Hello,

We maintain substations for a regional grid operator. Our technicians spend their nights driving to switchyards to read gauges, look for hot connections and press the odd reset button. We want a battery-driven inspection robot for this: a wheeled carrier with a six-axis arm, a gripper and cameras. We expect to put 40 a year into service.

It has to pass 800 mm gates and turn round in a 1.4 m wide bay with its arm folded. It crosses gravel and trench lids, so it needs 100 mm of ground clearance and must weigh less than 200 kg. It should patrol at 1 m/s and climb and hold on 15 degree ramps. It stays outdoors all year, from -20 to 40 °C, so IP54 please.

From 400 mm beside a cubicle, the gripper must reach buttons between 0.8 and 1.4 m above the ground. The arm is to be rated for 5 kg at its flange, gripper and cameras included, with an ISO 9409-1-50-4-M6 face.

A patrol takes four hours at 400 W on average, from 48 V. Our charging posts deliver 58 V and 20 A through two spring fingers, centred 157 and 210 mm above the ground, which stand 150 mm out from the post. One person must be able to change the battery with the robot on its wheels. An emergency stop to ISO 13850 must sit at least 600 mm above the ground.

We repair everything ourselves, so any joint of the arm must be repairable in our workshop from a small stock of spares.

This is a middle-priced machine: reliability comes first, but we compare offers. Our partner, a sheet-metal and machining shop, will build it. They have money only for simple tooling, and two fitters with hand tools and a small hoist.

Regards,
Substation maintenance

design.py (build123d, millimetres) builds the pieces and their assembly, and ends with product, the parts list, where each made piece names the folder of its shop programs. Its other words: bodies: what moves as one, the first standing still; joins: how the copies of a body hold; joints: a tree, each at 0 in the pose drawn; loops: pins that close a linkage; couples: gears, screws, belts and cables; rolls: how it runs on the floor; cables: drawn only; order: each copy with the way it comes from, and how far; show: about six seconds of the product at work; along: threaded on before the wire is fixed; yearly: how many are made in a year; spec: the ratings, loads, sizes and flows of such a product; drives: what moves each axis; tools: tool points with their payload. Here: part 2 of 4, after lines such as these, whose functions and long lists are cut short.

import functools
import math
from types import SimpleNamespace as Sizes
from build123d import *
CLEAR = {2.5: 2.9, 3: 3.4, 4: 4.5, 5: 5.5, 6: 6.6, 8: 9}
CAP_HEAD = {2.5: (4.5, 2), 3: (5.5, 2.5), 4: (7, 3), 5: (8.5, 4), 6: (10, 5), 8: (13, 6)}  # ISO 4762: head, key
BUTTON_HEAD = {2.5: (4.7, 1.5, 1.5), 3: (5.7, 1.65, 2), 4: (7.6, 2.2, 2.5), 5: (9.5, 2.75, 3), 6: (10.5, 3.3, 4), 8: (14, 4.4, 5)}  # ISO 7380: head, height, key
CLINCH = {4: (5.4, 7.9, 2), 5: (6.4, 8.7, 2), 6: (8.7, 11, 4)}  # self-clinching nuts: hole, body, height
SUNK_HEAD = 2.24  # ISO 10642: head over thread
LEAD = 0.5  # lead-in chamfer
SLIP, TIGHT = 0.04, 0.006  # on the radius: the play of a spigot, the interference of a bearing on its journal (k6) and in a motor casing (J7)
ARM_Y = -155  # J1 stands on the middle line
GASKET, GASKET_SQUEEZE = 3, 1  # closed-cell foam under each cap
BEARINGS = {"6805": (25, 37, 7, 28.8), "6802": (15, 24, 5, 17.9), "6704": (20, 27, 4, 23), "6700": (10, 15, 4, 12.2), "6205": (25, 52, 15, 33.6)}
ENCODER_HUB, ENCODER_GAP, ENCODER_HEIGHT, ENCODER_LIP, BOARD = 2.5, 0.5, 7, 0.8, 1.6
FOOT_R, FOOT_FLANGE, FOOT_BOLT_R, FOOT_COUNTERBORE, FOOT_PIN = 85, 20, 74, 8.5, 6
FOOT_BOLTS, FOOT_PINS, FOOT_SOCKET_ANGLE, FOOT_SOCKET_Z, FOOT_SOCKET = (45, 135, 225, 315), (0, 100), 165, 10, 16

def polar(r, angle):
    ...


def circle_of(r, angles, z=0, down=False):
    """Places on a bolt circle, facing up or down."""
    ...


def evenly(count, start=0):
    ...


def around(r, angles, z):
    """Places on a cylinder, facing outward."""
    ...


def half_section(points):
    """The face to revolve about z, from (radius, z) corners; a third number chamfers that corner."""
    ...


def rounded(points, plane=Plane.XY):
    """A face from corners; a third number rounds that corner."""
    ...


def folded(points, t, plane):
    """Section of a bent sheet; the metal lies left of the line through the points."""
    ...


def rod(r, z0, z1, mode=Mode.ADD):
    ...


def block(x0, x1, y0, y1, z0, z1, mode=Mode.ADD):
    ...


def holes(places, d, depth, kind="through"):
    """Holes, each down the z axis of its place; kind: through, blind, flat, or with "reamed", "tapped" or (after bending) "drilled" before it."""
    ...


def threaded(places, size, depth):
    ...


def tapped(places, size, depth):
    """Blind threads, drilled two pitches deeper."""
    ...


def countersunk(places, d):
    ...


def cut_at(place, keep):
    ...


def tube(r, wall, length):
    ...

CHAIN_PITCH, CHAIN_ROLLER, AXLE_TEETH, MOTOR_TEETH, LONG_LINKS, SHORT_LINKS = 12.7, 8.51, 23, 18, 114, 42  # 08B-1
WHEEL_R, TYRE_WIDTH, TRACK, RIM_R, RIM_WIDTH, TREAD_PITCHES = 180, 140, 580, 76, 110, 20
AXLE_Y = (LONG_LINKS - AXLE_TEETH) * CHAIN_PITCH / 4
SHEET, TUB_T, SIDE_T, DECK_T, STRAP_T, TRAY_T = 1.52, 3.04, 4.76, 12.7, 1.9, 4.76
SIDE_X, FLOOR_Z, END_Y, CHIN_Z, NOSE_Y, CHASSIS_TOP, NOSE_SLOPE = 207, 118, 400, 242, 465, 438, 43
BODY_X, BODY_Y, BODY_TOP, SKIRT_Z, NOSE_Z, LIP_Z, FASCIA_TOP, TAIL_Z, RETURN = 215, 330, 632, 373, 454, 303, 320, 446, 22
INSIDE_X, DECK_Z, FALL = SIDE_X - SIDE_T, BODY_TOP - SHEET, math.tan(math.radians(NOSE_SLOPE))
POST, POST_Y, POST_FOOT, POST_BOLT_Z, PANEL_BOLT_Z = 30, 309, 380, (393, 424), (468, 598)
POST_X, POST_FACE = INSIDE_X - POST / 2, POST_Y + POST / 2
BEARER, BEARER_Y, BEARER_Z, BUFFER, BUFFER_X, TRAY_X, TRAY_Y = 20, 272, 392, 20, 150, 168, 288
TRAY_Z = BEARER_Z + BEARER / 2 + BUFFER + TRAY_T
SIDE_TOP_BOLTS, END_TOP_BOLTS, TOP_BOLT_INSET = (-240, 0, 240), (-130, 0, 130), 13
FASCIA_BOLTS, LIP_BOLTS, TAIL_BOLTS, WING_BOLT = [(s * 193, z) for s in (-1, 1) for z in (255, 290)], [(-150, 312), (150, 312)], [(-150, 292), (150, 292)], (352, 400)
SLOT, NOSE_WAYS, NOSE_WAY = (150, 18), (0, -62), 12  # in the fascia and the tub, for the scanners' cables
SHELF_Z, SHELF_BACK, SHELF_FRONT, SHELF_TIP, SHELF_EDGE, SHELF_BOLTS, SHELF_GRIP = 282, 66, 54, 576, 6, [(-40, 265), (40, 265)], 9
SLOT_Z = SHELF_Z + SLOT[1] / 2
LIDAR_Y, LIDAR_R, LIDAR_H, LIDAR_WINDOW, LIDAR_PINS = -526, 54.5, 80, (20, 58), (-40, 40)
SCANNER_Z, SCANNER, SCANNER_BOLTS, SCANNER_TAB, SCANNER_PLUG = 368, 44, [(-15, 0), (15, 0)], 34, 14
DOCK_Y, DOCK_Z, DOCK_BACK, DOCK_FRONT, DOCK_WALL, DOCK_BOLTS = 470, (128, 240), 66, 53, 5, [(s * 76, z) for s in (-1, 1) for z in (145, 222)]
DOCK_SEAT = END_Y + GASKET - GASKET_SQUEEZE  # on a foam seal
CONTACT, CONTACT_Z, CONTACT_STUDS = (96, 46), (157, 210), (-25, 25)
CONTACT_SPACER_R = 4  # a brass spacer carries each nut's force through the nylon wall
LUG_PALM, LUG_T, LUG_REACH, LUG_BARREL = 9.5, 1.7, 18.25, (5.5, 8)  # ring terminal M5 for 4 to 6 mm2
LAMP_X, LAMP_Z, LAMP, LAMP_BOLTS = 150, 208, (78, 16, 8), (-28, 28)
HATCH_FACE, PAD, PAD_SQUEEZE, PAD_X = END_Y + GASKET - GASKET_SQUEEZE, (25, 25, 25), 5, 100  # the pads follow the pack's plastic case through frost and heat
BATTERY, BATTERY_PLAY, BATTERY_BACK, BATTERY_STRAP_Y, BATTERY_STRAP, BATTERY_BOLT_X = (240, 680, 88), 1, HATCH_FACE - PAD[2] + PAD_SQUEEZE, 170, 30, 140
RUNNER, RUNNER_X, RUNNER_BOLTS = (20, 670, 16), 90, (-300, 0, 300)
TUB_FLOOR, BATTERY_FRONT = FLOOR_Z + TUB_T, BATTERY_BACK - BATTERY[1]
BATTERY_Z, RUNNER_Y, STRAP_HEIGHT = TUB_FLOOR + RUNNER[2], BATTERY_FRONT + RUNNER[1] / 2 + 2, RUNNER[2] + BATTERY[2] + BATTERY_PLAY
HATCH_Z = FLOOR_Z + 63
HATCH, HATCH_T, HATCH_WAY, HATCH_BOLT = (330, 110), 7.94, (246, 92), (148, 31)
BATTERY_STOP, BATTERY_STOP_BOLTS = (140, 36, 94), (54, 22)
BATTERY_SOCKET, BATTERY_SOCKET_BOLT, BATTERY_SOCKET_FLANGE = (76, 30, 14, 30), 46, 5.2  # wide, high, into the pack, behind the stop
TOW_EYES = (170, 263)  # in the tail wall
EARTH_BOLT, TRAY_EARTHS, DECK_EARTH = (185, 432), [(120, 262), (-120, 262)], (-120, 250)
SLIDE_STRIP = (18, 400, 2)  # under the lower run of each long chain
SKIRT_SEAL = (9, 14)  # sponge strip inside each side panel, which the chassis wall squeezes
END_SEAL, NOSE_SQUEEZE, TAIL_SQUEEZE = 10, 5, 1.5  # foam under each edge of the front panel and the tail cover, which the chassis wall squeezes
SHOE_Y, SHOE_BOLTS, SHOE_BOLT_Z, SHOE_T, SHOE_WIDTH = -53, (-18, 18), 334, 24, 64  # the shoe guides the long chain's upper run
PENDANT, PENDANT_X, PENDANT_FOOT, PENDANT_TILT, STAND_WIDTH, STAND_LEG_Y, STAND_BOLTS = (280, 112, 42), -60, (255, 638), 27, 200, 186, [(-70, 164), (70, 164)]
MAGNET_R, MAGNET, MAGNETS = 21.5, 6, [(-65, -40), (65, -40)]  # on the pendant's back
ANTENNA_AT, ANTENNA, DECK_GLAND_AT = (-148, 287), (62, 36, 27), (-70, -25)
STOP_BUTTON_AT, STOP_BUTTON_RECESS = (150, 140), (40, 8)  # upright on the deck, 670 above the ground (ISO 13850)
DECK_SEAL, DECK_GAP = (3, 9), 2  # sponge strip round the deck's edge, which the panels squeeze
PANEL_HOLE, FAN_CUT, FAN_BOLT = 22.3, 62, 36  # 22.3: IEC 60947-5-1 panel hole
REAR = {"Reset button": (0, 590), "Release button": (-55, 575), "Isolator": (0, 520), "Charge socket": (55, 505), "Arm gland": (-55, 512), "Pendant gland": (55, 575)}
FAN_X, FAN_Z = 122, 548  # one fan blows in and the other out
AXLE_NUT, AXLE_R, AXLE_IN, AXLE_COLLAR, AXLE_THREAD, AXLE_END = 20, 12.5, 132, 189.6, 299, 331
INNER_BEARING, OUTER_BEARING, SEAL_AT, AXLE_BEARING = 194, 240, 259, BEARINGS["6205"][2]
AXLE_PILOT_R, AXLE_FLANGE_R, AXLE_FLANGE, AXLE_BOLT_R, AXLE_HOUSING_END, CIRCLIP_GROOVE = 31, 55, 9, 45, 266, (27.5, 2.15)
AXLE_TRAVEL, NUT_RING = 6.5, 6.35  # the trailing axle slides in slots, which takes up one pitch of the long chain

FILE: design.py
HUB_FACE, HUB_FLANGE, HUB_KEYWAY, WHEEL_BOLT_R, RIM_T, THREAD_RELIEF = 298, 10, 15.8, 40, 3, (8.3, 4.15)
SPROCKET_T, SPROCKET_L, AXLE_HUB_R, MOTOR_HUB_R = 7.2, 28, 35, 28
LONG_PLANE = AXLE_COLLAR - SPROCKET_T / 2
SHORT_PLANE = LONG_PLANE - SPROCKET_L
KEYS = {"Sprocket key": (8, 7, 50, 161.5), "Hub key": (8, 7, 32, 278), "Motor key": (6, 6, 28, 166.5)}  # DIN 6885 A: width, height, length, middle
KEY_GRIP = 0.03  # keyseats are P9
GEAR_FACE, MOTOR_PLATE_T, MOTOR_PILOT_R, MOTOR_BOLT_R, MOTOR_SHAFT_R, SPACER_R = 135, 6.35, 40, 50, 10, 12
SPACERS = [(u * 42, v * 62) for u in (-1, 1) for v in (-1, 1)]


def pitch_r(teeth):
    return CHAIN_PITCH / 2 / math.sin(math.pi / teeth)


def chain_span(n1, n2, links):
    """Distance between the axes of two sprockets, and the lean of the chain's runs."""
    span = links * CHAIN_PITCH / 2
    for _ in range(8):
        lean = math.asin((pitch_r(n1) - pitch_r(n2)) / span)
        span = (links - (n1 + n2) / 2 - (n1 - n2) * lean / math.pi) * CHAIN_PITCH / 2 / math.cos(lean)
    return span, lean


MOTOR_RISE = chain_span(AXLE_TEETH, MOTOR_TEETH, SHORT_LINKS)[0]
OUTWARD = Rot(0, 90, 0)  # z of the drive pieces points out of the left side, x down
DRIVEN_AXLE, TRAILING_AXLE, MOTOR_AXIS = (Pos(0, y, z) * OUTWARD for y, z in ((AXLE_Y, WHEEL_R), (-AXLE_Y, WHEEL_R), (AXLE_Y, WHEEL_R + MOTOR_RISE)))

# Bought units on the tray: place, turn, size, plugs
UNITS = {"Arm controller": ((0, 160), 0, (270, 170, 96), 7), "Computer": ((-55, -195), 0, (180, 110, 58), 9), "Router": ((110, -195), 0, (76, 100, 34), 5),
         "Left wheel driver": ((-138, -50), 90, (120, 46, 90), 5), "Right wheel driver": ((138, -50), 90, (120, 46, 90), 5), "Converter": ((58, -95), 0, (74, 66, 32), 6),
         "First contactor": ((-72, -15), 0, (44, 44, 56), 3), "Second contactor": ((0, -15), 0, (44, 44, 56), 3), "Main fuse": ((72, -15), 0, (44, 24, 26), 2),
         "Power terminal": ((0, 45), 0, (110, 26, 26), 9), "Charge guard": ((0, -268), 0, (64, 26, 24), 5), "Safety relay": ((0, 267), 0, (100, 34, 45), 4)}
EAR, PLUG = 12, 8
STOP_BOARD_AT, STOP_BOARD, STOP_BOARD_HOLES, STOP_BOARD_POST = (-52, -92), (100, 76), [(u * 45, v * 33) for u in (-1, 1) for v in (-1, 1)], 10
STOP_PLUGS = {"first coil": (-28, 30), "second coil": (-6, 30), "status": (12, 30), "computer": (29.5, 30), "relay": (-18, 4), "gripper": (22, 14),
              "left lamp": (-32, -30), "left fan": (-16, -30), "right fan": (0, -30), "right lamp": (16, -30), "supply": (32, -30)}
BATTERY_PLUGS, BATTERY_PIN = {"minus": -27, "charge": -9, "data": 9, "plus": 27}, (6, 12)  # across, and into the pack; the signal pins are drawn as one
MOTOR_PLUGS = [(-53, GEAR_FACE - 206), (-51, GEAR_FACE - 248)]  # power and brake, encoder
TRAY_WAYS, TRAY_WAY = [(-105, 48), (105, 48)], 36


def ear_holes(size):
    w, d, _ = size
    return [(u * (w + EAR) / 2, v) for u in (-1, 1) for v in ((-d / 2 + 12, d / 2 - 12) if d > 80 else (0,))]


def unit_place(name):
    at, turn = UNITS[name][:2]
    return Pos(*at, TRAY_Z) * Rot(0, 0, turn)


def on_front(points, y):
    return [Pos(x, y, z) * Rot(90, 0, 0) for x, z in points]


def on_back(points, y):
    return [Pos(x, y, z) * Rot(-90, 0, 0) for x, z in points]


def on_side(points, x):
    return [Pos(x, y, z) * OUTWARD for y, z in points]


def on_flanks(y, z, x):
    """One place on each side of the robot."""
    return [Pos(s * x, y, z) * Rot(0, s * 90, 0) for s in (-1, 1)]


def on_top(points, z):
    return [Pos(x, y, z) for x, y in points]


def both_ways(points):
    return [(s * u, v) for u, v in points for s in (-1, 1)]


def shifted(points, du, dv):
    return [(u + du, v + dv) for u, v in points]


BATTERY_BOLTS = both_ways([(BATTERY_BOLT_X, -BATTERY_STRAP_Y), (BATTERY_BOLT_X, BATTERY_STRAP_Y)])
BATTERY_STUDS = BATTERY_BOLTS + both_ways([(BATTERY_STOP_BOLTS[0], BATTERY_FRONT - BATTERY_STOP_BOLTS[1])])
RUNNER_HOLES = both_ways([(RUNNER_X, RUNNER_Y + y) for y in RUNNER_BOLTS])
BATTERY_PINS = on_back([(x, HATCH_Z) for x in BATTERY_PLUGS.values()], BATTERY_FRONT - TUB_T - BATTERY_SOCKET[3])
BATTERY_PIN_LENGTH = BATTERY_SOCKET[3] + TUB_T + BATTERY_SOCKET[2] + BATTERY_PIN[1]
BATTERY_SOCKET_BOLTS = on_front(both_ways([(BATTERY_SOCKET_BOLT, HATCH_Z)]), BATTERY_FRONT - TUB_T)
LAMP_HOLES = both_ways([(LAMP_X + u, LAMP_Z) for u in LAMP_BOLTS])
SIDE_BOLTS = both_ways([(POST_Y, z) for z in POST_BOLT_Z] + [(BEARER_Y, BEARER_Z)])
PANEL_BOLTS = both_ways([(POST_X, z) for z in PANEL_BOLT_Z])
DECK_BOLTS = both_ways([(POST_X, -POST_Y), (POST_X, POST_Y)])
BUFFERS = both_ways([(BUFFER_X, -BEARER_Y), (BUFFER_X, BEARER_Y)])
FAN_BOLTS = both_ways([(FAN_X + u * FAN_BOLT, FAN_Z + v * FAN_BOLT) for u in (-1, 1) for v in (-1, 1)])
SIDE_STOP = on_side([(-270, 602)], BODY_X)[0] * Rot(0, 0, 90)  # a stop button in each side panel, as high as its nut fits under the deck
FOOT_PLACE = Pos(0, ARM_Y, DECK_Z)
NOSE = Pos(0, -BODY_Y, NOSE_Z) * Rot(NOSE_SLOPE, 0, 0)  # z stands on the sloped nose, -y runs down it
NOSE_RUN = NOSE_Y + 2 * SHEET - BODY_Y
NOSE_LENGTH = NOSE_RUN / math.cos(math.radians(NOSE_SLOPE))
TAB_FOOT = (NOSE_Z - SCANNER_Z) / math.sin(math.radians(NOSE_SLOPE))
TAB_BOLTS = [NOSE * Pos(x, 21 - TAB_FOOT, 0) for x in (-12, 12)]
HATCH_BOLTS = both_ways([(HATCH_BOLT[0], HATCH_Z + s * HATCH_BOLT[1]) for s in (-1, 1)])
TUB_NUTS = on_front(FASCIA_BOLTS + LIP_BOLTS, -NOSE_Y) + on_front(DOCK_BOLTS, -END_Y) + on_back(TAIL_BOLTS, NOSE_Y)
DOCK_WAY = on_front([(0, sum(DOCK_Z) / 2)], -END_Y)


def make_tub():
    line = [(-NOSE_Y, FASCIA_TOP), (-NOSE_Y, CHIN_Z), (-END_Y, CHIN_Z), (-END_Y, FLOOR_Z), (END_Y, FLOOR_Z), (END_Y, CHIN_Z), (NOSE_Y, CHIN_Z), (NOSE_Y, FASCIA_TOP - 8)]
    with BuildPart() as part:
        extrude(folded(line, TUB_T, Plane.YZ), INSIDE_X, both=True)
        holes(TUB_NUTS, CLINCH[5][0], TUB_T, "drilled through")
        holes(on_front(SHELF_BOLTS, -NOSE_Y), CLEAR[6], TUB_T)
        holes(on_front([(x, SLOT_Z) for x in NOSE_WAYS], -NOSE_Y), NOSE_WAY, TUB_T)
        holes(DOCK_WAY, TRAY_WAY, TUB_T)
        holes(on_front(LAMP_HOLES, -END_Y), CLEAR[4], TUB_T)
        holes(on_front(both_ways([(LAMP_X, LAMP_Z)]), -END_Y), 8, TUB_T)
        with BuildSketch(hatch_plane(END_Y)):
            RectangleRounded(*HATCH_WAY, 3)
        extrude(amount=TUB_T, mode=Mode.SUBTRACT)
        holes(on_back(HATCH_BOLTS, END_Y), CLINCH[6][0], TUB_T)
        holes(on_back(both_ways([TOW_EYES]), NOSE_Y), CLEAR[8], TUB_T)
        holes(on_top([EARTH_BOLT], CHIN_Z + TUB_T), CLEAR[5], TUB_T)
        holes(on_top(RUNNER_HOLES, TUB_FLOOR), CLEAR[6], TUB_T)
        holes([p * Rot(180, 0, 0) for p in on_top(BATTERY_STUDS, FLOOR_Z)], 6, TUB_T, "reamed through")
        holes(on_top([(0, -END_Y + 40), (0, END_Y - 40)], TUB_FLOOR), 4, TUB_T)  # drains
    return part.part


def hatch_plane(y):
    """Through the middle of the hatch, facing forward."""
    return Plane(on_front([(0, HATCH_Z)], y)[0])


def make_battery_hatch():
    with BuildPart() as part:
        with BuildSketch(hatch_plane(HATCH_FACE + HATCH_T)):
            RectangleRounded(*HATCH, 8)
        extrude(amount=HATCH_T)
        holes(on_back(HATCH_BOLTS, HATCH_FACE + HATCH_T), CLEAR[6] + 0.9, HATCH_T)
    return part.part


def make_hatch_seal():
    with BuildPart() as part:
        with BuildSketch(hatch_plane(HATCH_FACE)):
            RectangleRounded(*HATCH, 8)
            RectangleRounded(*HATCH_WAY, 3, mode=Mode.SUBTRACT)
        extrude(amount=GASKET)
        holes(on_back(HATCH_BOLTS, HATCH_FACE), CLEAR[6] + 0.9, GASKET)
    return part.part


def make_battery_runner():
    with BuildPart() as part:
        Box(*RUNNER)
        threaded(on_top([(0, y) for y in RUNNER_BOLTS], RUNNER[2] / 2), 6, RUNNER[2])
    return part.part


def make_battery_stop():
    wide, foot, high = BATTERY_STOP
    with BuildPart() as part:
        extrude(folded([(BATTERY_FRONT - foot, TUB_FLOOR), (BATTERY_FRONT, TUB_FLOOR), (BATTERY_FRONT, TUB_FLOOR + high)], TUB_T, Plane.YZ), wide / 2, both=True)
        with BuildSketch(hatch_plane(BATTERY_FRONT)):
            RectangleRounded(BATTERY_SOCKET[0] + 0.6, BATTERY_SOCKET[1] + 0.6, 2)
        extrude(amount=TUB_T, mode=Mode.SUBTRACT)
        holes(on_top(BATTERY_STUDS[-2:], TUB_FLOOR + TUB_T), CLEAR[6] + 0.4, TUB_T)
        threaded(BATTERY_SOCKET_BOLTS, 4, TUB_T)
    return part.part


def make_battery_socket():
    """A bought blind-mate connector; its tapered nose finds the recess in the pack."""
    wide, high, nose, body = BATTERY_SOCKET
    with BuildPart() as part:
        with BuildSketch(hatch_plane(BATTERY_FRONT + nose)):
            RectangleRounded(wide, high, 3)
        extrude(amount=nose + TUB_T + body)
        chamfer(part.faces().sort_by(Axis.Y)[-1].edges(), 2)
        with BuildSketch(hatch_plane(BATTERY_FRONT - TUB_T)):
            RectangleRounded(2 * BATTERY_SOCKET_BOLT + 12, high + 6, 3)
        extrude(amount=BATTERY_SOCKET_FLANGE)
        holes(lifted(BATTERY_SOCKET_BOLTS, BATTERY_SOCKET_FLANGE), CLEAR[4], BATTERY_SOCKET_FLANGE)
        holes(lifted(BATTERY_PINS, BATTERY_PIN_LENGTH), BATTERY_PIN[0], BATTERY_PIN_LENGTH)
    return part.part


def make_slide_strip():
    with BuildPart() as part:
        Box(*SLIDE_STRIP, align=(Align.CENTER, Align.CENTER, Align.MIN))
    return part.part


def make_side_plate():
    tip = NOSE_Y - 2
    half = [(END_Y + 3, FLOOR_Z - 3, 8), (END_Y + 3, CHIN_Z - 3, 5), (tip, CHIN_Z - 3, 5), (tip, CHASSIS_TOP - (tip - BODY_Y) * FALL, 5), (BODY_Y, CHASSIS_TOP, 5)]
    with BuildPart() as part:
        extrude(rounded(half + [(-y, z, r) for y, z, r in half[::-1]], Plane.YZ.offset(INSIDE_X)), SIDE_T, dir=(1, 0, 0))
        holes([DRIVEN_AXLE * Pos(0, 0, SIDE_X)], 2 * AXLE_PILOT_R + 0.4, SIDE_T)
        holes([DRIVEN_AXLE * p for p in circle_of(AXLE_BOLT_R, evenly(6), SIDE_X)], CLEAR[6], SIDE_T)
        with BuildSketch(Plane(TRAILING_AXLE * Pos(0, 1 - AXLE_TRAVEL / 2, INSIDE_X))):
            SlotCenterToCenter(AXLE_TRAVEL, 2 * AXLE_PILOT_R + 0.4, rotation=90)
            with PolarLocations(AXLE_BOLT_R, 6, rotate=False):
                SlotCenterToCenter(AXLE_TRAVEL, CLEAR[6], rotation=90)
        extrude(amount=SIDE_T, mode=Mode.SUBTRACT)
        holes([MOTOR_AXIS * p for p in on_top(SPACERS, SIDE_X)], 10.3, SIDE_T)
        holes(on_side(SIDE_BOLTS, SIDE_X), CLEAR[8], SIDE_T)
        holes(on_side([(SHOE_Y + u, SHOE_BOLT_Z) for u in SHOE_BOLTS], SIDE_X), CLEAR[6], SIDE_T)
        threaded(on_side(both_ways([WING_BOLT]), SIDE_X), 5, SIDE_T)
    return part.part


def make_nut_ring():
    with BuildPart() as part:
        rod(AXLE_FLANGE_R, INSIDE_X - NUT_RING, INSIDE_X)
        holes([Pos(0, 0, INSIDE_X)], 2 * AXLE_PILOT_R + 0.6, NUT_RING)
        threaded(circle_of(AXLE_BOLT_R, evenly(6), INSIDE_X), 6, NUT_RING)
    return part.part


def spacer_profile():
    return [(0, GEAR_FACE + MOTOR_PLATE_T), (SPACER_R, GEAR_FACE + MOTOR_PLATE_T, LEAD), (SPACER_R, INSIDE_X), (5, INSIDE_X), (5, INSIDE_X + 3, LEAD), (0, INSIDE_X + 3)]


def make_motor_spacer():
    with BuildPart() as part:
        revolve(half_section(spacer_profile()), Axis.Z)
        tapped([Pos(0, 0, GEAR_FACE + MOTOR_PLATE_T) * Rot(180, 0, 0)], 8, 16)
    return part.part


def make_motor_plate():
    with BuildPart() as part:
        with BuildSketch(Plane.XY.offset(GEAR_FACE)):
            RectangleRounded(118, 150, 10)
            Circle(MOTOR_PILOT_R + 0.15, mode=Mode.SUBTRACT)
            with PolarLocations(MOTOR_BOLT_R, 4, 45):
                Circle(CLEAR[6] / 2, mode=Mode.SUBTRACT)
            with Locations(*SPACERS):
                SlotCenterToCenter(6, CLEAR[8], mode=Mode.SUBTRACT)  # to tension the short chain
        extrude(amount=MOTOR_PLATE_T)
    return part.part


def make_chain_shoe():
    low, w = WHEEL_R + pitch_r(AXLE_TEETH) + 6 - SHOE_BOLT_Z, SHOE_WIDTH / 2
    with BuildPart() as part:
        extrude(rounded([(-w, 20, 8), (-w, low + 8, 4), (0, low - 0.9, 60), (w, low + 8, 4), (w, 20, 8)][::-1]), SHOE_T, dir=(0, 0, 1))
        with BuildSketch():
            with Locations(*[(u, 4) for u in SHOE_BOLTS]):
                SlotCenterToCenter(10, 7, rotation=90)
        extrude(amount=SHOE_T, mode=Mode.SUBTRACT)
    return part.part


def make_post():
    top = DECK_Z - DECK_T
    with BuildPart() as part:
        block(-POST / 2, POST / 2, -POST / 2, POST / 2, POST_FOOT, top)
        threaded(on_side([(0, z) for z in POST_BOLT_Z], POST / 2), 8, POST)
        tapped(on_front([(0, PANEL_BOLT_Z[0])], -POST / 2) + on_back([(0, PANEL_BOLT_Z[0])], POST / 2), 5, 9)
        tapped(on_front([(0, PANEL_BOLT_Z[1])], -POST / 2) + on_back([(0, PANEL_BOLT_Z[1])], POST / 2), 5, 9)
        tapped([Pos(0, 0, top)], 8, 15)
    return part.part


def make_tray_bearer():
    with BuildPart() as part:
        Box(2 * INSIDE_X, BEARER, BEARER)
        tapped([Rot(0, 0, a) * p for a in (0, 180) for p in on_side([(0, 0)], INSIDE_X)], 8, 18)
        threaded(on_top(both_ways([(BUFFER_X, 0)]), BEARER / 2), 6, BEARER)
    return part.part


def make_tray():
    with BuildPart() as part:
        with BuildSketch(Plane.XY.offset(TRAY_Z - TRAY_T)):
            RectangleRounded(2 * TRAY_X, 2 * TRAY_Y, 8)
        extrude(amount=TRAY_T)
        holes(on_top(BUFFERS, TRAY_Z), CLEAR[6], TRAY_T)
        holes(on_top(TRAY_WAYS, TRAY_Z), TRAY_WAY, TRAY_T)
        threaded([unit_place(name) * Pos(*p) for name, unit in UNITS.items() for p in ear_holes(unit[2])], 4, TRAY_T)
        threaded(on_top(shifted(STOP_BOARD_HOLES, *STOP_BOARD_AT), TRAY_Z), 3, TRAY_T)
        threaded(on_top(TRAY_EARTHS, TRAY_Z), 5, TRAY_T)
    return part.part


SIDE_FLANGE_BOLTS = [(BODY_X - TOP_BOLT_INSET, y) for y in SIDE_TOP_BOLTS]
FRONT_FLANGE_BOLTS = [(x, TOP_BOLT_INSET - BODY_Y) for x in END_TOP_BOLTS]
REAR_Y = POST_FACE + 3 * SHEET  # on the rear posts lie the side panels' returns, the tail cover and, lapped over it, the rear panel
REAR_FLANGE_BOLTS = [(x, REAR_Y - TOP_BOLT_INSET) for x in END_TOP_BOLTS]
RETURN_TOP, TAIL_LAP = DECK_Z - DECK_T - 0.5, 34


DECK_PLANE = Plane(Pos(0, (REAR_Y - BODY_Y) / 2, DECK_Z - DECK_T))
DECK = (2 * (BODY_X - SHEET - DECK_GAP), REAR_Y + BODY_Y - 2 * (SHEET + DECK_GAP), 2)


def make_deck_seal():
    with BuildPart() as part:
        with BuildSketch(DECK_PLANE):
            RectangleRounded(DECK[0] + 2 * DECK_SEAL[0], DECK[1] + 2 * DECK_SEAL[0], DECK[2] + DECK_SEAL[0])
            RectangleRounded(*DECK, mode=Mode.SUBTRACT)
        extrude(amount=DECK_SEAL[1])
    return part.part


def make_deck():
    with BuildPart() as part:
        with BuildSketch(DECK_PLANE):
            RectangleRounded(*DECK)
        extrude(amount=DECK_T)
        holes(on_top(DECK_BOLTS, DECK_Z), CLEAR[8], DECK_T)
        countersunk(on_top(DECK_BOLTS, DECK_Z), SUNK_HEAD * 8 + 0.2)
        threaded([FOOT_PLACE * p for p in circle_of(FOOT_BOLT_R, FOOT_BOLTS)], 8, DECK_T)
        holes([FOOT_PLACE * p for p in circle_of(FOOT_BOLT_R, FOOT_PINS)], FOOT_PIN, DECK_T, "reamed through")
        threaded(on_top(both_ways(SIDE_FLANGE_BOLTS) + FRONT_FLANGE_BOLTS + REAR_FLANGE_BOLTS + shifted(STAND_BOLTS, PENDANT_X, 0), DECK_Z), 5, DECK_T)
        holes(on_top([DECK_GLAND_AT, ANTENNA_AT, STOP_BUTTON_AT], DECK_Z), PANEL_HOLE, DECK_T)
        holes([Pos(*STOP_BUTTON_AT, DECK_Z - DECK_T) * Rot(180, 0, 0)], *STOP_BUTTON_RECESS, "flat")
        tapped([Pos(*DECK_EARTH, DECK_Z - DECK_T) * Rot(180, 0, 0)], 5, 8)
    return part.part


def make_side_panel():
    bend, end = 2 * SHEET, POST_FACE + SHEET
    with BuildPart() as part:
        block(BODY_X - SHEET, BODY_X, bend - end, end - bend, SKIRT_Z, BODY_TOP - bend)
        extrude(folded([(BODY_X, BODY_TOP - 10), (BODY_X, BODY_TOP), (BODY_X - RETURN, BODY_TOP)], SHEET, Plane.XZ), POST_FACE - RETURN, both=True)
        ends = [(POST_X - 12, -end), (BODY_X, -end), (BODY_X, end), (POST_X - 12, end)]
        extrude(folded(ends, SHEET, Plane.XY.offset(TAIL_Z)), RETURN_TOP - TAIL_Z, dir=(0, 0, 1))
        holes(on_top(SIDE_FLANGE_BOLTS, BODY_TOP), CLEAR[5] + 0.5, SHEET)
        holes([SIDE_STOP], PANEL_HOLE, SHEET)
        holes(on_front(PANEL_BOLTS[1::2], -end) + on_back(PANEL_BOLTS[1::2], end), CLEAR[5] + 0.5, SHEET)
    return part.part


def make_skirt_seal():
    with BuildPart() as part:
        block(BODY_X - SHEET - SKIRT_SEAL[0], BODY_X - SHEET, -POST_FACE, POST_FACE, TAIL_Z - SKIRT_SEAL[1], TAIL_Z)
    return part.part


def make_front_panel():
    bend, tip = 2 * SHEET, -BODY_Y - NOSE_RUN
    line = [(RETURN - BODY_Y, BODY_TOP), (-BODY_Y, BODY_TOP), (-BODY_Y, NOSE_Z), (tip, NOSE_Z - NOSE_RUN * FALL), (tip, LIP_Z)]
    cheeks = [(BODY_X, -RETURN), (BODY_X, 0), (-BODY_X, 0), (-BODY_X, -RETURN)]
    with BuildPart() as part:
        extrude(folded(line, SHEET, Plane.YZ), BODY_X - bend, both=True)
        block(-BODY_X, BODY_X, -BODY_Y, SHEET - BODY_Y, NOSE_Z + 5, BODY_TOP - bend - 2)
        extrude(NOSE * Pos(0, -NOSE_LENGTH / 2 - 5, 0) * folded(cheeks, SHEET, Plane.XZ), NOSE_LENGTH / 2 - 12, both=True)
        holes(on_top(FRONT_FLANGE_BOLTS, BODY_TOP) + on_front(LIP_BOLTS, tip), CLEAR[5] + 0.5, SHEET)
        holes(TAB_BOLTS, CLINCH[4][0], SHEET)
    return part.part


def make_fascia():
    x, y, back = SIDE_X + SHEET, -NOSE_Y - SHEET, -BODY_Y - 2
    outline = [(y - 1, CHIN_Z), (y + 24, CHIN_Z, 5), (back, SKIRT_Z - 17, 3), (back, NOSE_Z - 8, 2), (y + 5, FASCIA_TOP), (y - 1, FASCIA_TOP)]
    with BuildPart() as part:
        extrude(folded([(-x, back), (-x, y), (x, y), (x, back)], SHEET, Plane.XY.offset(CHIN_Z)), NOSE_Z - CHIN_Z, dir=(0, 0, 1))
        extrude(rounded(outline, Plane.YZ), BODY_X, both=True, mode=Mode.INTERSECT)
        with BuildSketch(Plane.XZ.offset(NOSE_Y)):
            with Locations((0, SLOT_Z)):
                RectangleRounded(*SLOT, 2)
        extrude(amount=SHEET, mode=Mode.SUBTRACT)
        holes(on_front(FASCIA_BOLTS + LIP_BOLTS, y), CLEAR[5] + 0.5, SHEET)
        holes(on_front(SHELF_BOLTS, y), CLEAR[6], SHEET)
        holes([p for s in (x, SHEET - x) for p in on_side([(-WING_BOLT[0], WING_BOLT[1])], s)], CLEAR[5] + 0.5, SHEET)
    return part.part


def make_rear_panel():
    with BuildPart() as part:
        extrude(folded([(REAR_Y, TAIL_Z + 3), (REAR_Y, BODY_TOP), (REAR_Y - RETURN, BODY_TOP)], SHEET, Plane.YZ), BODY_X - 2 * SHEET, both=True)
        holes(on_top(REAR_FLANGE_BOLTS, BODY_TOP) + on_back(PANEL_BOLTS, REAR_Y), CLEAR[5] + 0.5, SHEET)
        holes(on_back(REAR.values(), REAR_Y), PANEL_HOLE, SHEET)
        holes(on_back(both_ways([(FAN_X, FAN_Z)]), REAR_Y), FAN_CUT, SHEET)
        holes(on_back(FAN_BOLTS, REAR_Y), CLEAR[4], SHEET)
    return part.part


def make_tail_cover():
    top, tip = REAR_Y - SHEET, NOSE_Y + SHEET
    with BuildPart() as part:
        extrude(folded([(tip, TAIL_BOLTS[0][1] - 12), (tip, TAIL_Z - (tip - top) * FALL), (top, TAIL_Z), (top, RETURN_TOP)], SHEET, Plane.YZ), SIDE_X, both=True)
        with BuildSketch(Plane(on_front([(0, RETURN_TOP)], top)[0])):
            RectangleRounded(2 * POST_X - POST, 2 * (RETURN_TOP - TAIL_Z - TAIL_LAP), 6)  # clear of the rear panel's fittings
        extrude(amount=SHEET, mode=Mode.SUBTRACT)
        holes(on_back(TAIL_BOLTS, tip) + on_back(PANEL_BOLTS, top), CLEAR[5] + 0.5, SHEET)
    return part.part


def end_seal(knee, tip, squeeze, at_tip, at_post):
    """Foam between a sloped sheet and the chassis wall. knee: where the sheet's outside begins to fall; tip: where the foam ends; then the corners of its two ends."""
    sheet, wall = knee[1] - SHEET / math.cos(math.radians(NOSE_SLOPE)), CHASSIS_TOP - squeeze
    top, foot, toe = (knee[0] - SHEET, sheet + SHEET * FALL), (tip, sheet - (tip - knee[0]) * FALL), at_tip[-1][0] if at_tip else tip
    with BuildPart() as part:
        extrude(rounded([top, foot, *at_tip, (toe, wall - (toe - BODY_Y) * FALL), (BODY_Y, wall), (POST_FACE - 0.5, wall), *at_post], Plane.YZ), END_SEAL / 2, both=True)
    return part.part


def make_nose_seal():
    """It also rises in the slit between the front panel and the side panel's return."""
    tip, lap = NOSE_Y + SHEET, POST_FACE + 0.3
    slit = [(POST_FACE - 0.5, TAIL_Z), (lap, TAIL_Z + 1), (lap, RETURN_TOP), (BODY_Y - SHEET, RETURN_TOP)]
    return end_seal((BODY_Y, NOSE_Z), tip, NOSE_SQUEEZE, [(tip, FASCIA_TOP), (NOSE_Y - TUB_T - 0.5, FASCIA_TOP)], slit)


def make_tail_seal():
    return end_seal((REAR_Y - SHEET, TAIL_Z), NOSE_Y, TAIL_SQUEEZE, [], [(POST_FACE - 0.5, TAIL_Z + 0.5), (POST_FACE + SHEET, TAIL_Z + 0.5)])


def make_battery_strap():
    x, top = BATTERY[0] / 2 + BATTERY_PLAY, STRAP_HEIGHT
    with BuildPart() as part:
        extrude(folded([(-BATTERY_BOLT_X - 12, 0), (-x, 0), (-x, top), (x, top), (x, 0), (BATTERY_BOLT_X + 12, 0)], STRAP_T, Plane.XZ), BATTERY_STRAP / 2, both=True)
        holes(on_top(both_ways([(BATTERY_BOLT_X, 0)]), STRAP_T), CLEAR[6] + 0.4, STRAP_T)
    return part.part


def make_battery_pad():
    with BuildPart() as part:
        Box(*PAD, align=(Align.CENTER, Align.CENTER, Align.MIN))
    return part.part


def make_battery():
    """A bought slide-in pack: a recess for the socket in its nose, a pull handle sunk in its back, and a grip in each flank."""
    (w, d, h), (wide, high, nose, _) = BATTERY, BATTERY_SOCKET
    with BuildPart() as part:
        block(-w / 2, w / 2, BATTERY_FRONT, BATTERY_BACK, BATTERY_Z, BATTERY_Z + h)
        fillet(part.edges(), 4)
        with BuildSketch(hatch_plane(BATTERY_FRONT + nose + 0.5)):
            RectangleRounded(wide + 1, high + 1, 3)
        extrude(amount=nose + 0.5, mode=Mode.SUBTRACT)
        holes(lifted(BATTERY_PINS, BATTERY_PIN_LENGTH + 1), BATTERY_PIN[0], BATTERY_PIN_LENGTH)
        block(-60, 60, BATTERY_BACK - 42, BATTERY_BACK, HATCH_Z - 35, HATCH_Z + 35, Mode.SUBTRACT)
        block(-60, 60, BATTERY_BACK - 12, BATTERY_BACK - 1, HATCH_Z - 7, HATCH_Z + 7)
        with Locations(*[(s * w / 2, BATTERY_FRONT + d / 2, HATCH_Z) for s in (-1, 1)]):
            Box(50, 120, 36, mode=Mode.SUBTRACT)
    return part.part


def make_tow_eye():
    """DIN 580 M8; its ring lies in the plane y = 0."""
    with BuildPart() as part:
        rod(4, -13, 0)
        rod(10, 0, 6)
        with Locations(Pos(0, 0, 18) * Rot(90, 0, 0)):
            Torus(14, 3.9)
    return part.part


def make_ring_terminal():
    """Its barrel points along x."""
    d, long = LUG_BARREL
    with BuildPart() as part:
        rod(LUG_PALM / 2, 0, LUG_T)
        block(0, LUG_REACH - long + 1, -d / 2 + 0.5, d / 2 - 0.5, 0, LUG_T)
        with Locations(Pos(LUG_REACH - long / 2, 0, d / 2 + 0.1) * Rot(0, 90, 0)):
            Cylinder(d / 2, long)
        holes([Pos(0, 0, LUG_T)], 5.3, LUG_T)
    return part.part


SHELF_SLOPE = math.degrees(math.atan2(SHELF_Z - SHELF_EDGE - CHIN_Z, SHELF_TIP - NOSE_Y - SHEET))


def shelf_plan():
    back = -NOSE_Y - SHEET
    return rounded([(-SHELF_BACK, back), (-SHELF_FRONT, -SHELF_TIP, 16), (SHELF_FRONT, -SHELF_TIP, 16), (SHELF_BACK, back)], Plane.XY.offset(CHIN_Z))


def make_lidar_shelf():
    back = -NOSE_Y - SHEET
    with BuildPart() as part:
        extrude(shelf_plan(), SHELF_Z - CHIN_Z, dir=(0, 0, 1))
        cut_at(Pos(0, back, CHIN_Z) * Rot(-SHELF_SLOPE, 0, 0), Keep.TOP)
        holes([Pos(0, LIDAR_Y, SHELF_Z)], CLEAR[6], SHELF_GRIP)
        holes([Pos(0, LIDAR_Y, CHIN_Z) * Rot(180, 0, 0)], 11, SHELF_Z - SHELF_GRIP - CHIN_Z, "flat")
        holes(on_top([(x, LIDAR_Y) for x in LIDAR_PINS], SHELF_Z), 4, 8, "reamed blind")
        tapped(on_back(SHELF_BOLTS, back), 6, 18)
    return part.part


def make_lidar_base():
    with BuildPart() as part:
        revolve(half_section([(0, 0), (LIDAR_R, 0, 1.5), (LIDAR_R, LIDAR_WINDOW[0]), (0, LIDAR_WINDOW[0])]), Axis.Z)
        holes([Rot(180, 0, 0)], 6, 10)
        holes([Pos(x, 0, 0) * Rot(180, 0, 0) for x in LIDAR_PINS], 4.1, 6)
    return part.part


def make_lidar_window():
    with BuildPart() as part:
        rod(LIDAR_R - 0.5, *LIDAR_WINDOW)
    return part.part


def make_lidar_lid():
    with BuildPart() as part:
        revolve(rounded([(0, LIDAR_WINDOW[1]), (LIDAR_R, LIDAR_WINDOW[1]), (LIDAR_R, LIDAR_H, 4), (0, LIDAR_H)], Plane.XZ), Axis.Z)
    return part.part


def make_scanner_bracket():
    knee, tip = (NOSE * Pos(0, -TAB_FOOT, 0)).position, (NOSE * Pos(0, SCANNER_TAB - TAB_FOOT, 0)).position
    with BuildPart() as part:
        extrude(folded([(LIDAR_Y - SCANNER / 2, SCANNER_Z), (knee.Y, knee.Z), (tip.Y, tip.Z)], STRAP_T, Plane.YZ), SCANNER / 2, both=True)
        holes(on_top(shifted(SCANNER_BOLTS, 0, LIDAR_Y), SCANNER_Z + STRAP_T), CLEAR[3], STRAP_T)
        holes([p * Pos(0, 0, STRAP_T) for p in TAB_BOLTS], CLEAR[4], STRAP_T)
    return part.part


def make_planar_scanner():
    with BuildPart() as part:
        with BuildSketch():
            RectangleRounded(SCANNER, SCANNER, 4)
        extrude(amount=36)
        revolve(rounded([(0, 36), (20, 36), (20, 39), (17, 41), (18, 66), (18.5, 66), (18.5, 72, 1.5), (0, 72)], Plane.XZ), Axis.Z)
        block(-9, 9, -SCANNER / 2, 0.6 - SCANNER / 2, 22, 27, Mode.SUBTRACT)
        block(-SCANNER / 2 - SCANNER_PLUG, -SCANNER / 2, -8, 8, 4, 28)
        holes([Pos(*p) * Rot(180, 0, 0) for p in SCANNER_BOLTS], 3, 6)
    return part.part


def make_contact_block():
    (low, top), w, back = DOCK_Z, DOCK_WALL, -DOCK_SEAT
    with BuildPart() as part:
        extrude(rounded([(-DOCK_BACK, back), (-DOCK_FRONT, -DOCK_Y, 3), (DOCK_FRONT, -DOCK_Y, 3), (DOCK_BACK, back)], Plane.XY.offset(low)), top - low, dir=(0, 0, 1))
        block(-DOCK_BOLTS[-1][0] - 9, DOCK_BOLTS[-1][0] + 9, back - w, back, low, top)
        extrude(rounded([(w - DOCK_BACK, back), (w - DOCK_FRONT, w - DOCK_Y), (DOCK_FRONT - w, w - DOCK_Y), (DOCK_BACK - w, back)], Plane.XY.offset(low + w)), top - low - 2 * w, dir=(0, 0, 1), mode=Mode.SUBTRACT)
        holes(on_front([(x, z) for x in CONTACT_STUDS for z in CONTACT_Z], -DOCK_Y), 2 * CONTACT_SPACER_R + 0.4, w)
        holes(on_front(DOCK_BOLTS, back - w), CLEAR[5] + 0.3, w)
    return part.part


def make_dock_seal():
    low, top = DOCK_Z
    with BuildPart() as part:
        with BuildSketch(Plane(on_back([(0, (low + top) / 2)], -DOCK_SEAT)[0])):
            RectangleRounded(2 * (DOCK_BOLTS[-1][0] + 9), top - low - 2, 2)
            RectangleRounded(2 * (DOCK_BACK - DOCK_WALL), top - low - 2 * DOCK_WALL - 6, 4, mode=Mode.SUBTRACT)
        extrude(amount=GASKET)
        holes(on_front(DOCK_BOLTS, -DOCK_SEAT), CLEAR[5] + 0.3, GASKET)
    return part.part


def make_charging_contact():
    with BuildPart() as part:
        with BuildSketch():
            RectangleRounded(*CONTACT, 2)
        extrude(amount=TUB_T)
        holes(on_top([(x, 0) for x in CONTACT_STUDS], TUB_T), 5, TUB_T, "reamed through")
    return part.part


def make_head_lamp():
    with BuildPart() as part:
        with BuildSketch():
            RectangleRounded(*LAMP[:2], 3)
        extrude(amount=LAMP[2])
        block(5 - LAMP[0] / 2, LAMP[0] / 2 - 5, -4, 4, LAMP[2] - 0.6, LAMP[2], Mode.SUBTRACT)
        holes([Pos(x, 0, 0) * Rot(180, 0, 0) for x in LAMP_BOLTS], 4, 6)
    return part.part


PENDANT_SEAT = Pos(PENDANT_X, *PENDANT_FOOT) * Rot(-PENDANT_TILT, 0, 0) * Pos(0, 0, MAGNET)


def make_pendant_stand():
    y, z = PENDANT_FOOT
    lip, rise = polar(24 + MAGNET, 90 - PENDANT_TILT), (y - STAND_LEG_Y) * math.tan(math.radians(PENDANT_TILT))
    line = [(y + lip[0], z + lip[1]), (y, z), (STAND_LEG_Y, z + rise), (STAND_LEG_Y, DECK_Z + STRAP_T), (STAND_BOLTS[0][1] - 12, DECK_Z + STRAP_T)]
    with BuildPart() as part:
        extrude(folded(line, STRAP_T, Plane.YZ), STAND_WIDTH / 2, both=True)
        holes(on_top(STAND_BOLTS, DECK_Z + STRAP_T), CLEAR[5], STRAP_T)
    return part.part


def make_pendant_case():
    w, d, h = PENDANT
    with BuildPart() as part:
        with BuildSketch():
            with Locations((0, -d / 2)):
                RectangleRounded(w, d, 16)
        extrude(amount=h - 6)
        fillet(part.edges().group_by(Axis.Z)[0], 9)
        holes([Pos(*at) * Rot(180, 0, 0) for at in MAGNETS], 4, 8)
    return part.part


def make_pendant_magnet():
    with BuildPart() as part:
        revolve(half_section([(0, 0), (MAGNET_R, 0, 1), (MAGNET_R, MAGNET, 1), (2, MAGNET), (2, MAGNET + 6), (0, MAGNET + 6)]), Axis.Z)
    return part.part


def make_pendant_bezel():
    w, d, h = PENDANT
    with BuildPart() as part:
        with BuildSketch(Plane.XY.offset(h - 6)):
            with Locations((0, -d / 2)):
                RectangleRounded(w, d, 16)
        extrude(amount=6)
        fillet(part.edges().group_by(Axis.Z)[-1], 4)
        block(30 - w / 2, w / 2 - 30, 12 - d, -12, h - 6, h, Mode.SUBTRACT)
    return part.part


def make_pendant_stop():
    with BuildPart() as part:
        revolve(rounded([(0, 0), (10, 0), (10, 5), (6, 5), (6, 10), (14, 10), (14, 19, 4), (0, 21)], Plane.XZ), Axis.Z)
    return part.part


def make_enabling_switch():
    with BuildPart() as part:
        with BuildSketch():
            RectangleRounded(16, 50, 6)
        extrude(amount=4)
    return part.part


def make_antenna():
    with BuildPart() as part:
        with BuildSketch():
            RectangleRounded(*ANTENNA[:2], 8)
        extrude(amount=ANTENNA[2])
        fillet(part.edges().group_by(Axis.Z)[-1], 3)
        rod(11, -DECK_T - 9, 0)
    return part.part


def make_stop_button_body():
    with BuildPart() as part:
        revolve(half_section([(0, -40), (10, -40), (10, -13), (11, -13), (11, 0), (14.75, 0), (14.75, 11, 1), (8, 11), (8, 20), (0, 20)]), Axis.Z)
    return part.part


def make_stop_button_head():
    with BuildPart() as part:
        revolve(rounded([(0, 20), (20, 20), (20, 35, 6), (0, 39)], Plane.XZ), Axis.Z)
    return part.part


def make_push_button():
    with BuildPart() as part:
        revolve(half_section([(0, -30), (9, -30), (9, -13), (11, -13), (11, 0), (14, 0), (14, 2.5, 1), (9, 2.5), (9, 2), (8.5, 2), (8.5, 2.5), (0, 2.5)]), Axis.Z)
    return part.part


def make_isolator():
    with BuildPart() as part:
        revolve(half_section([(0, -40), (10, -40), (10, -13), (11, -13), (11, 0), (18, 0), (18, 12, 2), (0, 12)]), Axis.Z)
        block(-20, 20, -4, 4, 12, 28)
    return part.part


def make_charge_socket():
    with BuildPart() as part:
        revolve(half_section([(0, -24), (10, -24), (10, -13), (11, -13), (11, 0), (15, 0), (15, 3), (13, 3), (13, 16, 1), (9, 16), (9, 5), (0, 5)]), Axis.Z)
    return part.part


def gland(ways, d):
    with BuildPart() as part:
        revolve(half_section([(0, -DECK_T - 8), (11, -DECK_T - 8), (11, 0), (13, 0), (13, 18, 4), (0, 18)]), Axis.Z)
        with BuildSketch():
            RegularPolygon(13.5, 6, major_radius=False)
        extrude(amount=5)
        rod(7, -DECK_T - 8, 8, Mode.SUBTRACT)
        holes(on_top(ways, 18), d, 10)
    return part.part


def make_filter_fan():
    with BuildPart() as part:
        extrude(rounded([(-43, 0), (43, 0), (43, 12, 3), (-43, 24, 3)], Plane.YZ), 43, both=True)
        rod(FAN_CUT / 2 - 1, -26, 0)
        with BuildSketch(Plane.XY.offset(-26)):
            Circle(FAN_CUT / 2 - 3)
            Circle(12, mode=Mode.SUBTRACT)
            Rectangle(FAN_CUT, 3, mode=Mode.SUBTRACT)
        extrude(amount=34, mode=Mode.SUBTRACT)
        with Locations((0, -12, 7)), GridLocations(7.25, 0, 8, 1):
            Box(5.25, 64, 8, mode=Mode.SUBTRACT)  # louvres
        holes([Pos(u * FAN_BOLT, v * FAN_BOLT) * Rot(180, 0, 0) for u in (-1, 1) for v in (-1, 1)], 4, 8)
    return part.part


def make_rubber_buffer():
    with BuildPart() as part:
        rod(10, 0, BUFFER)
        rod(3, -18, 0)
        holes([Pos(0, 0, BUFFER)], 6, 8)
    return part.part


def grommet(hole, panel, lip, barb):
    r = hole / 2
    with BuildPart() as part:
        revolve(half_section([(r - 3, -panel - 2), (r + barb, -panel - 2, 1), (r + barb, -panel), (r, -panel), (r, 0), (r + lip, 0), (r + lip, 2, 1), (r - 3, 2)]), Axis.Z)
    return part.part


def plug_xs(name):
    _, _, (w, _, _), count = UNITS[name]
    return [(k - (count - 1) / 2) * w / count for k in range(count)]

def tray_unit(name, fins=0):
    """A bought case with mounting ears and a row of keyed plugs on top."""
    w, d, h = size = UNITS[name][2]
    with BuildPart() as part:
        block(-w / 2, w / 2, -d / 2, d / 2, 0, h)
        fillet(part.edges().filter_by(Axis.Z), 3)
        block(-w / 2 - EAR, w / 2 + EAR, -d / 2, d / 2, 0, 3)
        holes(on_top(ear_holes(size), 3), CLEAR[4], 3)
        with Locations(*[(x, 0, h + PLUG / 2) for x in plug_xs(name)]):
            Box(11, 12, PLUG)
        if fins:
            with Locations((0, -d / 4 - 6, h), (0, d / 4 + 6, h)), GridLocations((w - 16) / fins, 0, fins, 1):
                Box((w - 16) / fins / 2, d / 2 - 12, 12, mode=Mode.SUBTRACT)
    return part.part


def make_stop_board():
    with BuildPart() as part:
        with BuildSketch():
            RectangleRounded(*STOP_BOARD, 3)
            with Locations(*STOP_BOARD_HOLES):
                Circle(1.6, mode=Mode.SUBTRACT)
        extrude(amount=BOARD)
    return part.part


# ---------------------------------------------------------------- wheel drive
def key_slot(name, shaft_r, mode):
    w, h, long, middle = KEYS[name]
    w -= KEY_GRIP * (mode == Mode.SUBTRACT)
    place = Pos(h / 2 + 0.5 - shaft_r, 0, middle) * Rot(0, 90, 0)
    extrude(place * rounded([(-long / 2, -w / 2, w / 2 - 0.01), (long / 2, -w / 2, w / 2 - 0.01), (long / 2, w / 2, w / 2 - 0.01), (-long / 2, w / 2, w / 2 - 0.01)]), h, dir=(-1, 0, 0), mode=mode)


def parallel_key(name, shaft_r):
    with BuildPart() as part:
        key_slot(name, shaft_r, Mode.ADD)
    return part.part


def axle_profile():
    slip, tight, seat, (relief_r, relief) = AXLE_R - 0.01, AXLE_R + TIGHT, OUTER_BEARING + AXLE_BEARING, THREAD_RELIEF
    return [(0, AXLE_IN), (slip, AXLE_IN, 1), (slip, AXLE_COLLAR), (16, AXLE_COLLAR, LEAD), (16, INNER_BEARING, LEAD), (tight, INNER_BEARING), (tight, seat), (slip, seat + 0.5), (slip, AXLE_THREAD, 1),
            (relief_r, AXLE_THREAD), (relief_r, AXLE_THREAD + relief), (AXLE_NUT / 2, AXLE_THREAD + relief), (AXLE_NUT / 2, AXLE_END, 1.6), (0, AXLE_END)]


def make_axle():
    with BuildPart() as part:
        revolve(half_section(axle_profile()), Axis.Z)
        key_slot("Sprocket key", AXLE_R, Mode.SUBTRACT)
        key_slot("Hub key", AXLE_R, Mode.SUBTRACT)
    return part.part


def axle_housing_profile():
    inner, face, groove, (groove_r, wide) = INNER_BEARING - 3, SIDE_X + AXLE_FLANGE, OUTER_BEARING + AXLE_BEARING, CIRCLIP_GROOVE
    return [(23, inner), (AXLE_PILOT_R, inner, LEAD), (AXLE_PILOT_R, SIDE_X), (AXLE_FLANGE_R, SIDE_X, LEAD), (AXLE_FLANGE_R, face, LEAD), (34.5, face), (32.5, face + 2), (32.5, AXLE_HOUSING_END, 1), (26, AXLE_HOUSING_END, 1),
            (26, groove + wide), (groove_r, groove + wide), (groove_r, groove), (26, groove), (26, INNER_BEARING), (23, INNER_BEARING)]


def make_axle_housing():
    with BuildPart() as part:
        revolve(half_section(axle_housing_profile()), Axis.Z)
        holes(circle_of(AXLE_BOLT_R, evenly(6), SIDE_X + AXLE_FLANGE), CLEAR[6], AXLE_FLANGE)
    return part.part


BEARING_SPAN = OUTER_BEARING - INNER_BEARING - AXLE_BEARING


def make_inner_sleeve(): return tube(16, 3, BEARING_SPAN)
def make_outer_sleeve(): return tube(25.5, 2.5, BEARING_SPAN)


def hub_profile():
    start, back = OUTER_BEARING + AXLE_BEARING, HUB_FACE - HUB_FLANGE
    return [(AXLE_R, start, LEAD), (17.5, start, 1), (17.5, AXLE_HOUSING_END + 2), (22, AXLE_HOUSING_END + 2, LEAD), (22, back - 3), (25, back), (49.5, back, LEAD), (49.5, HUB_FACE, LEAD), (25, HUB_FACE),
            (25, HUB_FACE + RIM_T, LEAD), (AXLE_R, HUB_FACE + RIM_T, LEAD)]


def make_hub():
    with BuildPart() as part:
        revolve(half_section(hub_profile()), Axis.Z)
        block(-HUB_KEYWAY, 0, -4, 4, 0, AXLE_END, Mode.SUBTRACT)
        threaded(circle_of(WHEEL_BOLT_R, evenly(4, 45), HUB_FACE), 8, HUB_FLANGE)
    return part.part


def make_circlip():
    with BuildPart() as part:
        with BuildSketch():
            Circle(CIRCLIP_GROOVE[0])
            with Locations((1, 0)):
                Circle(23.5, mode=Mode.SUBTRACT)
            with Locations((26, 0)):
                Rectangle(10, 12, mode=Mode.SUBTRACT)
        extrude(amount=2)
    return part.part


def make_shaft_seal():
    with BuildPart() as part:
        revolve(half_section([(26, 0), (26, 7), (19, 7), (17.4, 3), (18.5, 1), (20, 1), (21, 5.5), (24.5, 5.5), (24.5, 0)]), Axis.Z)
    return part.part


def sprocket(teeth, bore_r, hub_r, key):
    """A tooth gap lies toward x and the keyway opposite; the hub points to z."""
    p, t, seat = pitch_r(teeth), SPROCKET_T / 2, 0.505 * CHAIN_ROLLER
    tip = p + 2.5
    with BuildPart() as part:
        revolve(half_section([(bore_r, -t), (tip - 6, -t), (tip, 1.6 - t), (tip, t - 1.6), (tip - 6, t), (hub_r, t), (hub_r, SPROCKET_L - t), (bore_r, SPROCKET_L - t)]), Axis.Z)
        with BuildSketch(Plane.XY.offset(-t)):
            with PolarLocations(p, teeth):
                Circle(seat)
                Polygon((-2, -3.8), (4, -7), (4, 7), (-2, 3.8), align=None)
        extrude(amount=2 * t, mode=Mode.SUBTRACT)
        block(0.4 - bore_r - key / 2, 0, -key / 2, key / 2, -t, SPROCKET_L, Mode.SUBTRACT)
        holes(around(hub_r, [180], SPROCKET_L / 2), 6, hub_r - bore_r)
    return part.part


def chain_pins(n2, links, heading):
    """Where the pins lie when the chain runs from an axle sprocket toward that heading, and the turn of the far sprocket."""
    span, lean = chain_span(AXLE_TEETH, n2, links)
    a, run, wrap = math.degrees(lean), span * math.cos(lean) / CHAIN_PITCH, n2 * (0.5 - lean / math.pi)
    r1, r2, start, far = pitch_r(AXLE_TEETH), pitch_r(n2), (heading + 90 - a) * AXLE_TEETH / 360 % 1, Vector(span, 0)
    pins = []
    for s in (start + k for k in range(links)):
        if s < run:
            pins.append(Vector(*polar(r1, 90 - a)) + Vector(*polar(s * CHAIN_PITCH, -a)))
        elif s < run + wrap:
            pins.append(far + Vector(*polar(r2, 90 - a - (s - run) * 360 / n2)))
        elif s < 2 * run + wrap:
            pins.append(far + Vector(*polar(r2, a - 90)) - Vector(*polar((s - run - wrap) * CHAIN_PITCH, a)))
        else:
            pins.append(Vector(*polar(r1, a - 90 - (s - 2 * run - wrap) * 360 / AXLE_TEETH)))
    return [p.rotate(Axis.Z, heading) for p in pins], heading + 90 - a - (start - run) * 360 / n2


LONG_CHAIN, SHORT_CHAIN = (AXLE_TEETH, LONG_LINKS, 270), (MOTOR_TEETH, SHORT_LINKS, 180)


def chain(run):
    # Links and rollers are drawn as one piece
    pins = chain_pins(*run)[0]
    links = [Location((p + q) / 2, (0, 0, math.degrees(math.atan2(q.Y - p.Y, q.X - p.X)))) for p, q in zip(pins, pins[1:] + pins[:1])]
    with BuildPart() as part:
        for z in (-6.9, 3.9):
            with BuildSketch(Plane.XY.offset(z)):
                with Locations(*pins):
                    Circle(5.9)
                with Locations(*links):
                    Rectangle(CHAIN_PITCH, 8.4)
            extrude(amount=3)
        with Locations(*pins):
            Cylinder(CHAIN_ROLLER / 2, 7.8)
    return part.part


def make_gear_motor():
    with BuildPart() as part:
        for side, edge, z0, z1 in ((90, 8, -16, 0), (84, 20, -80, -16), (82, 6, -108, -80), (80, 9, -228, -108), (76, 12, -270, -228)):
            extrude(rounded([(u * side / 2, v * side / 2, edge) for u, v in ((-1, -1), (1, -1), (1, 1), (-1, 1))], Plane.XY.offset(GEAR_FACE + z0)), z1 - z0)
        rod(MOTOR_PILOT_R, GEAR_FACE, GEAR_FACE + 4)
        with Locations(*[(0, y + 7, z) for y, z in MOTOR_PLUGS]):
            Box(20, 14, 22)
        holes([Pos(0, 0, GEAR_FACE + 4)], 2 * MOTOR_SHAFT_R + 0.1, 34)
        holes(circle_of(MOTOR_BOLT_R, evenly(4, 45), GEAR_FACE), 6, 13)
    return part.part


def make_gear_motor_shaft():
    with BuildPart() as part:
        rod(MOTOR_SHAFT_R - 0.01, GEAR_FACE - 29.9, SHORT_PLANE + SPROCKET_L - SPROCKET_T / 2)
        key_slot("Motor key", MOTOR_SHAFT_R, Mode.SUBTRACT)
    return part.part


def make_rim():
    w, face, t = RIM_WIDTH / 2, HUB_FACE - TRACK / 2, RIM_T
    half = [(RIM_R - 12, 18), (RIM_R, 30), (RIM_R, w - t), (RIM_R + 10, w - t), (RIM_R + 10, w, 1), (RIM_R - t, w, 2.5), (RIM_R - t, 31.3), (RIM_R - 12 - t, 19.3)]
    with BuildPart() as part:
        revolve(half_section(half + [(RIM_R - 12 - t, face + t), (25.1, face + t), (25.1, face), (RIM_R - 12 - t, face)] + [(p[0], -p[1], *p[2:]) for p in half[::-1]]), Axis.Z)
        holes(circle_of(WHEEL_BOLT_R, evenly(4, 45), face + t), CLEAR[8], t)
        with Locations(Pos(0, RIM_R - 17, 26) * Rot(40, 0, 0)):
            Cylinder(3.5, 22)  # valve
    return part.part


def tyre_section(crown, wall, bead):
    """A tyre's outline from its radius at the crown, half its width, and half its width at the bead."""
    half = [(RIM_R, bead), (RIM_R + 11, bead), (116, wall, 42), (crown - 38, wall), (crown - 22, wall - 7), (crown - 10, wall - 20), (crown - 4, wall - 34), (crown, wall - 50.5)]
    return rounded(half + [(p[0], -p[1], *p[2:]) for p in half[::-1]], Plane.XZ)


def make_tyre():
    w, bead, step = TYRE_WIDTH / 2, RIM_WIDTH / 2 - RIM_T, 360 / TREAD_PITCHES
    # Lugs of one half of the tread, as seen from outside: round the tyre, across it
    lugs = [[(-15, -4), (7, -6), (17, 8), (12, 18), (-8, 16)], [(4, 24), (26, 22), (38, 34), (33, 45), (12, 43)], [(-22, 49), (4, 52), (10, 74), (-18, 74)]]
    prisms = [Solid.extrude(rounded([(u, side * v) for u, v in lug], Plane.YZ.rotated((0, 0, a + turn)).offset(130)), (*polar(52, a + turn), 0))
              for side, turn in ((1, 0), (-1, step / 2)) for lug in lugs for a in evenly(TREAD_PITCHES, 1)]
    with BuildPart() as part:
        add(prisms)
        revolve(tyre_section(WHEEL_R, w, bead), Axis.Z, mode=Mode.INTERSECT)
        revolve(tyre_section(WHEEL_R - 7, w - 3, bead), Axis.Z)
        revolve(tyre_section(WHEEL_R - 14, w - 9, bead - 9), Axis.Z, mode=Mode.SUBTRACT)
    return part.part


# ---------------------------------------------------------------- standard parts
def hex_socket(across, top, depth):
    corners = [polar(across / math.sqrt(3), a) for a in evenly(6)]
    extrude(rounded(corners, Plane.XY.offset(top - depth)), depth, mode=Mode.SUBTRACT)


def shank(d, length):
    tip = min(0.12 * d, 0.6)
    return [(0, -length), (d / 2, -length, tip)]


def cap_screw(d, length):
    head, key = CAP_HEAD[d]
    with BuildPart() as part:
        revolve(half_section(shank(d, length) + [(d / 2, 0), (head / 2, 0), (head / 2, d, 0.09 * d), (0, d)]), Axis.Z)
        hex_socket(key, d, 0.55 * d)
    return part.part


def button_screw(d, length):
    head, high, key = BUTTON_HEAD[d]
    with BuildPart() as part:
        revolve(half_section(shank(d, length) + [(d / 2, 0), (head / 2, 0), (head / 2, 0.15 * high), (0.43 * head, 0.5 * high), (0.62 * key, high), (0, high)]), Axis.Z)
        hex_socket(key, high, 0.6 * high)
    return part.part


def sunk_screw(d, length):
    head = SUNK_HEAD * d / 2
    with BuildPart() as part:
        revolve(half_section(shank(d, length) + [(d / 2, d / 2 - head), (head, 0), (0, 0)]), Axis.Z)
        hex_socket(BUTTON_HEAD[d][2], 0, 0.44 * d)
    return part.part


def set_screw(d, length):
    with BuildPart() as part:
        revolve(half_section(shank(d, length) + [(d / 2, 0), (0, 0)]), Axis.Z)
        hex_socket(d / 2, 0, 0.6 * d)
    return part.part


def dowel(d, length):
    with BuildPart() as part:
        revolve(half_section([(0, 0), (d / 2, 0, 0.1 * d), (d / 2, length, 0.1 * d), (0, length)]), Axis.Z)
    return part.part


def nut(d, across, high, collar=0):
    with BuildPart() as part:
        with BuildSketch():
            RegularPolygon(across / 2, 6, major_radius=False)
        extrude(amount=high)
        if collar:
            rod(0.45 * across, high, high + collar)
        rod(d / 2, 0, high + collar, Mode.SUBTRACT)
    return part.part


def clinch_nut(d):
    hole, body, high = CLINCH[d]
    with BuildPart() as part:
        revolve(half_section([(d / 2, -0.9), (hole / 2, -0.9), (hole / 2, 0), (body / 2, 0), (body / 2, high), (d / 2, high)]), Axis.Z)
    return part.part


def standoff(d, length, stud):
    with BuildPart() as part:
        with BuildSketch():
            RegularPolygon(CAP_HEAD[d][0] / 2, 6, major_radius=False)
        extrude(amount=length)
        rod(d / 2, -stud, 0)
        holes([Pos(0, 0, length)], d, 7)
    return part.part


def bearing_ring(size, inner):
    bore, outside, width, split_d = BEARINGS[size]
    return tube(split_d / 2, (split_d - bore) / 2, width) if inner else tube(outside / 2, (outside - split_d) / 2 - 0.05, width)


def o_ring(j):
    with BuildPart() as part:
        Torus(j.groove_r + j.cord / 2, j.cord / 2)
    return part.part


# ---------------------------------------------------------------- where every copy stands, and the order of assembly
PIECES, PLACES, BODIES, JOINS, JOINTS, COUPLES, LOOPS, DRIVES, CABLES = {}, {}, {"chassis": []}, [], [], [], [], [], []
UP, DOWN, FORWARD, BACKWARD = (0, 0, 1), (0, 0, -1), (0, -1, 0), (0, 1, 0)
ORANGE, WHITE, DARK, BLACK = "#f5821f paint", "#f2f5fa paint", "#242426 paint", "#202024 anodised"
FLIP = Rot(180, 0, 0)
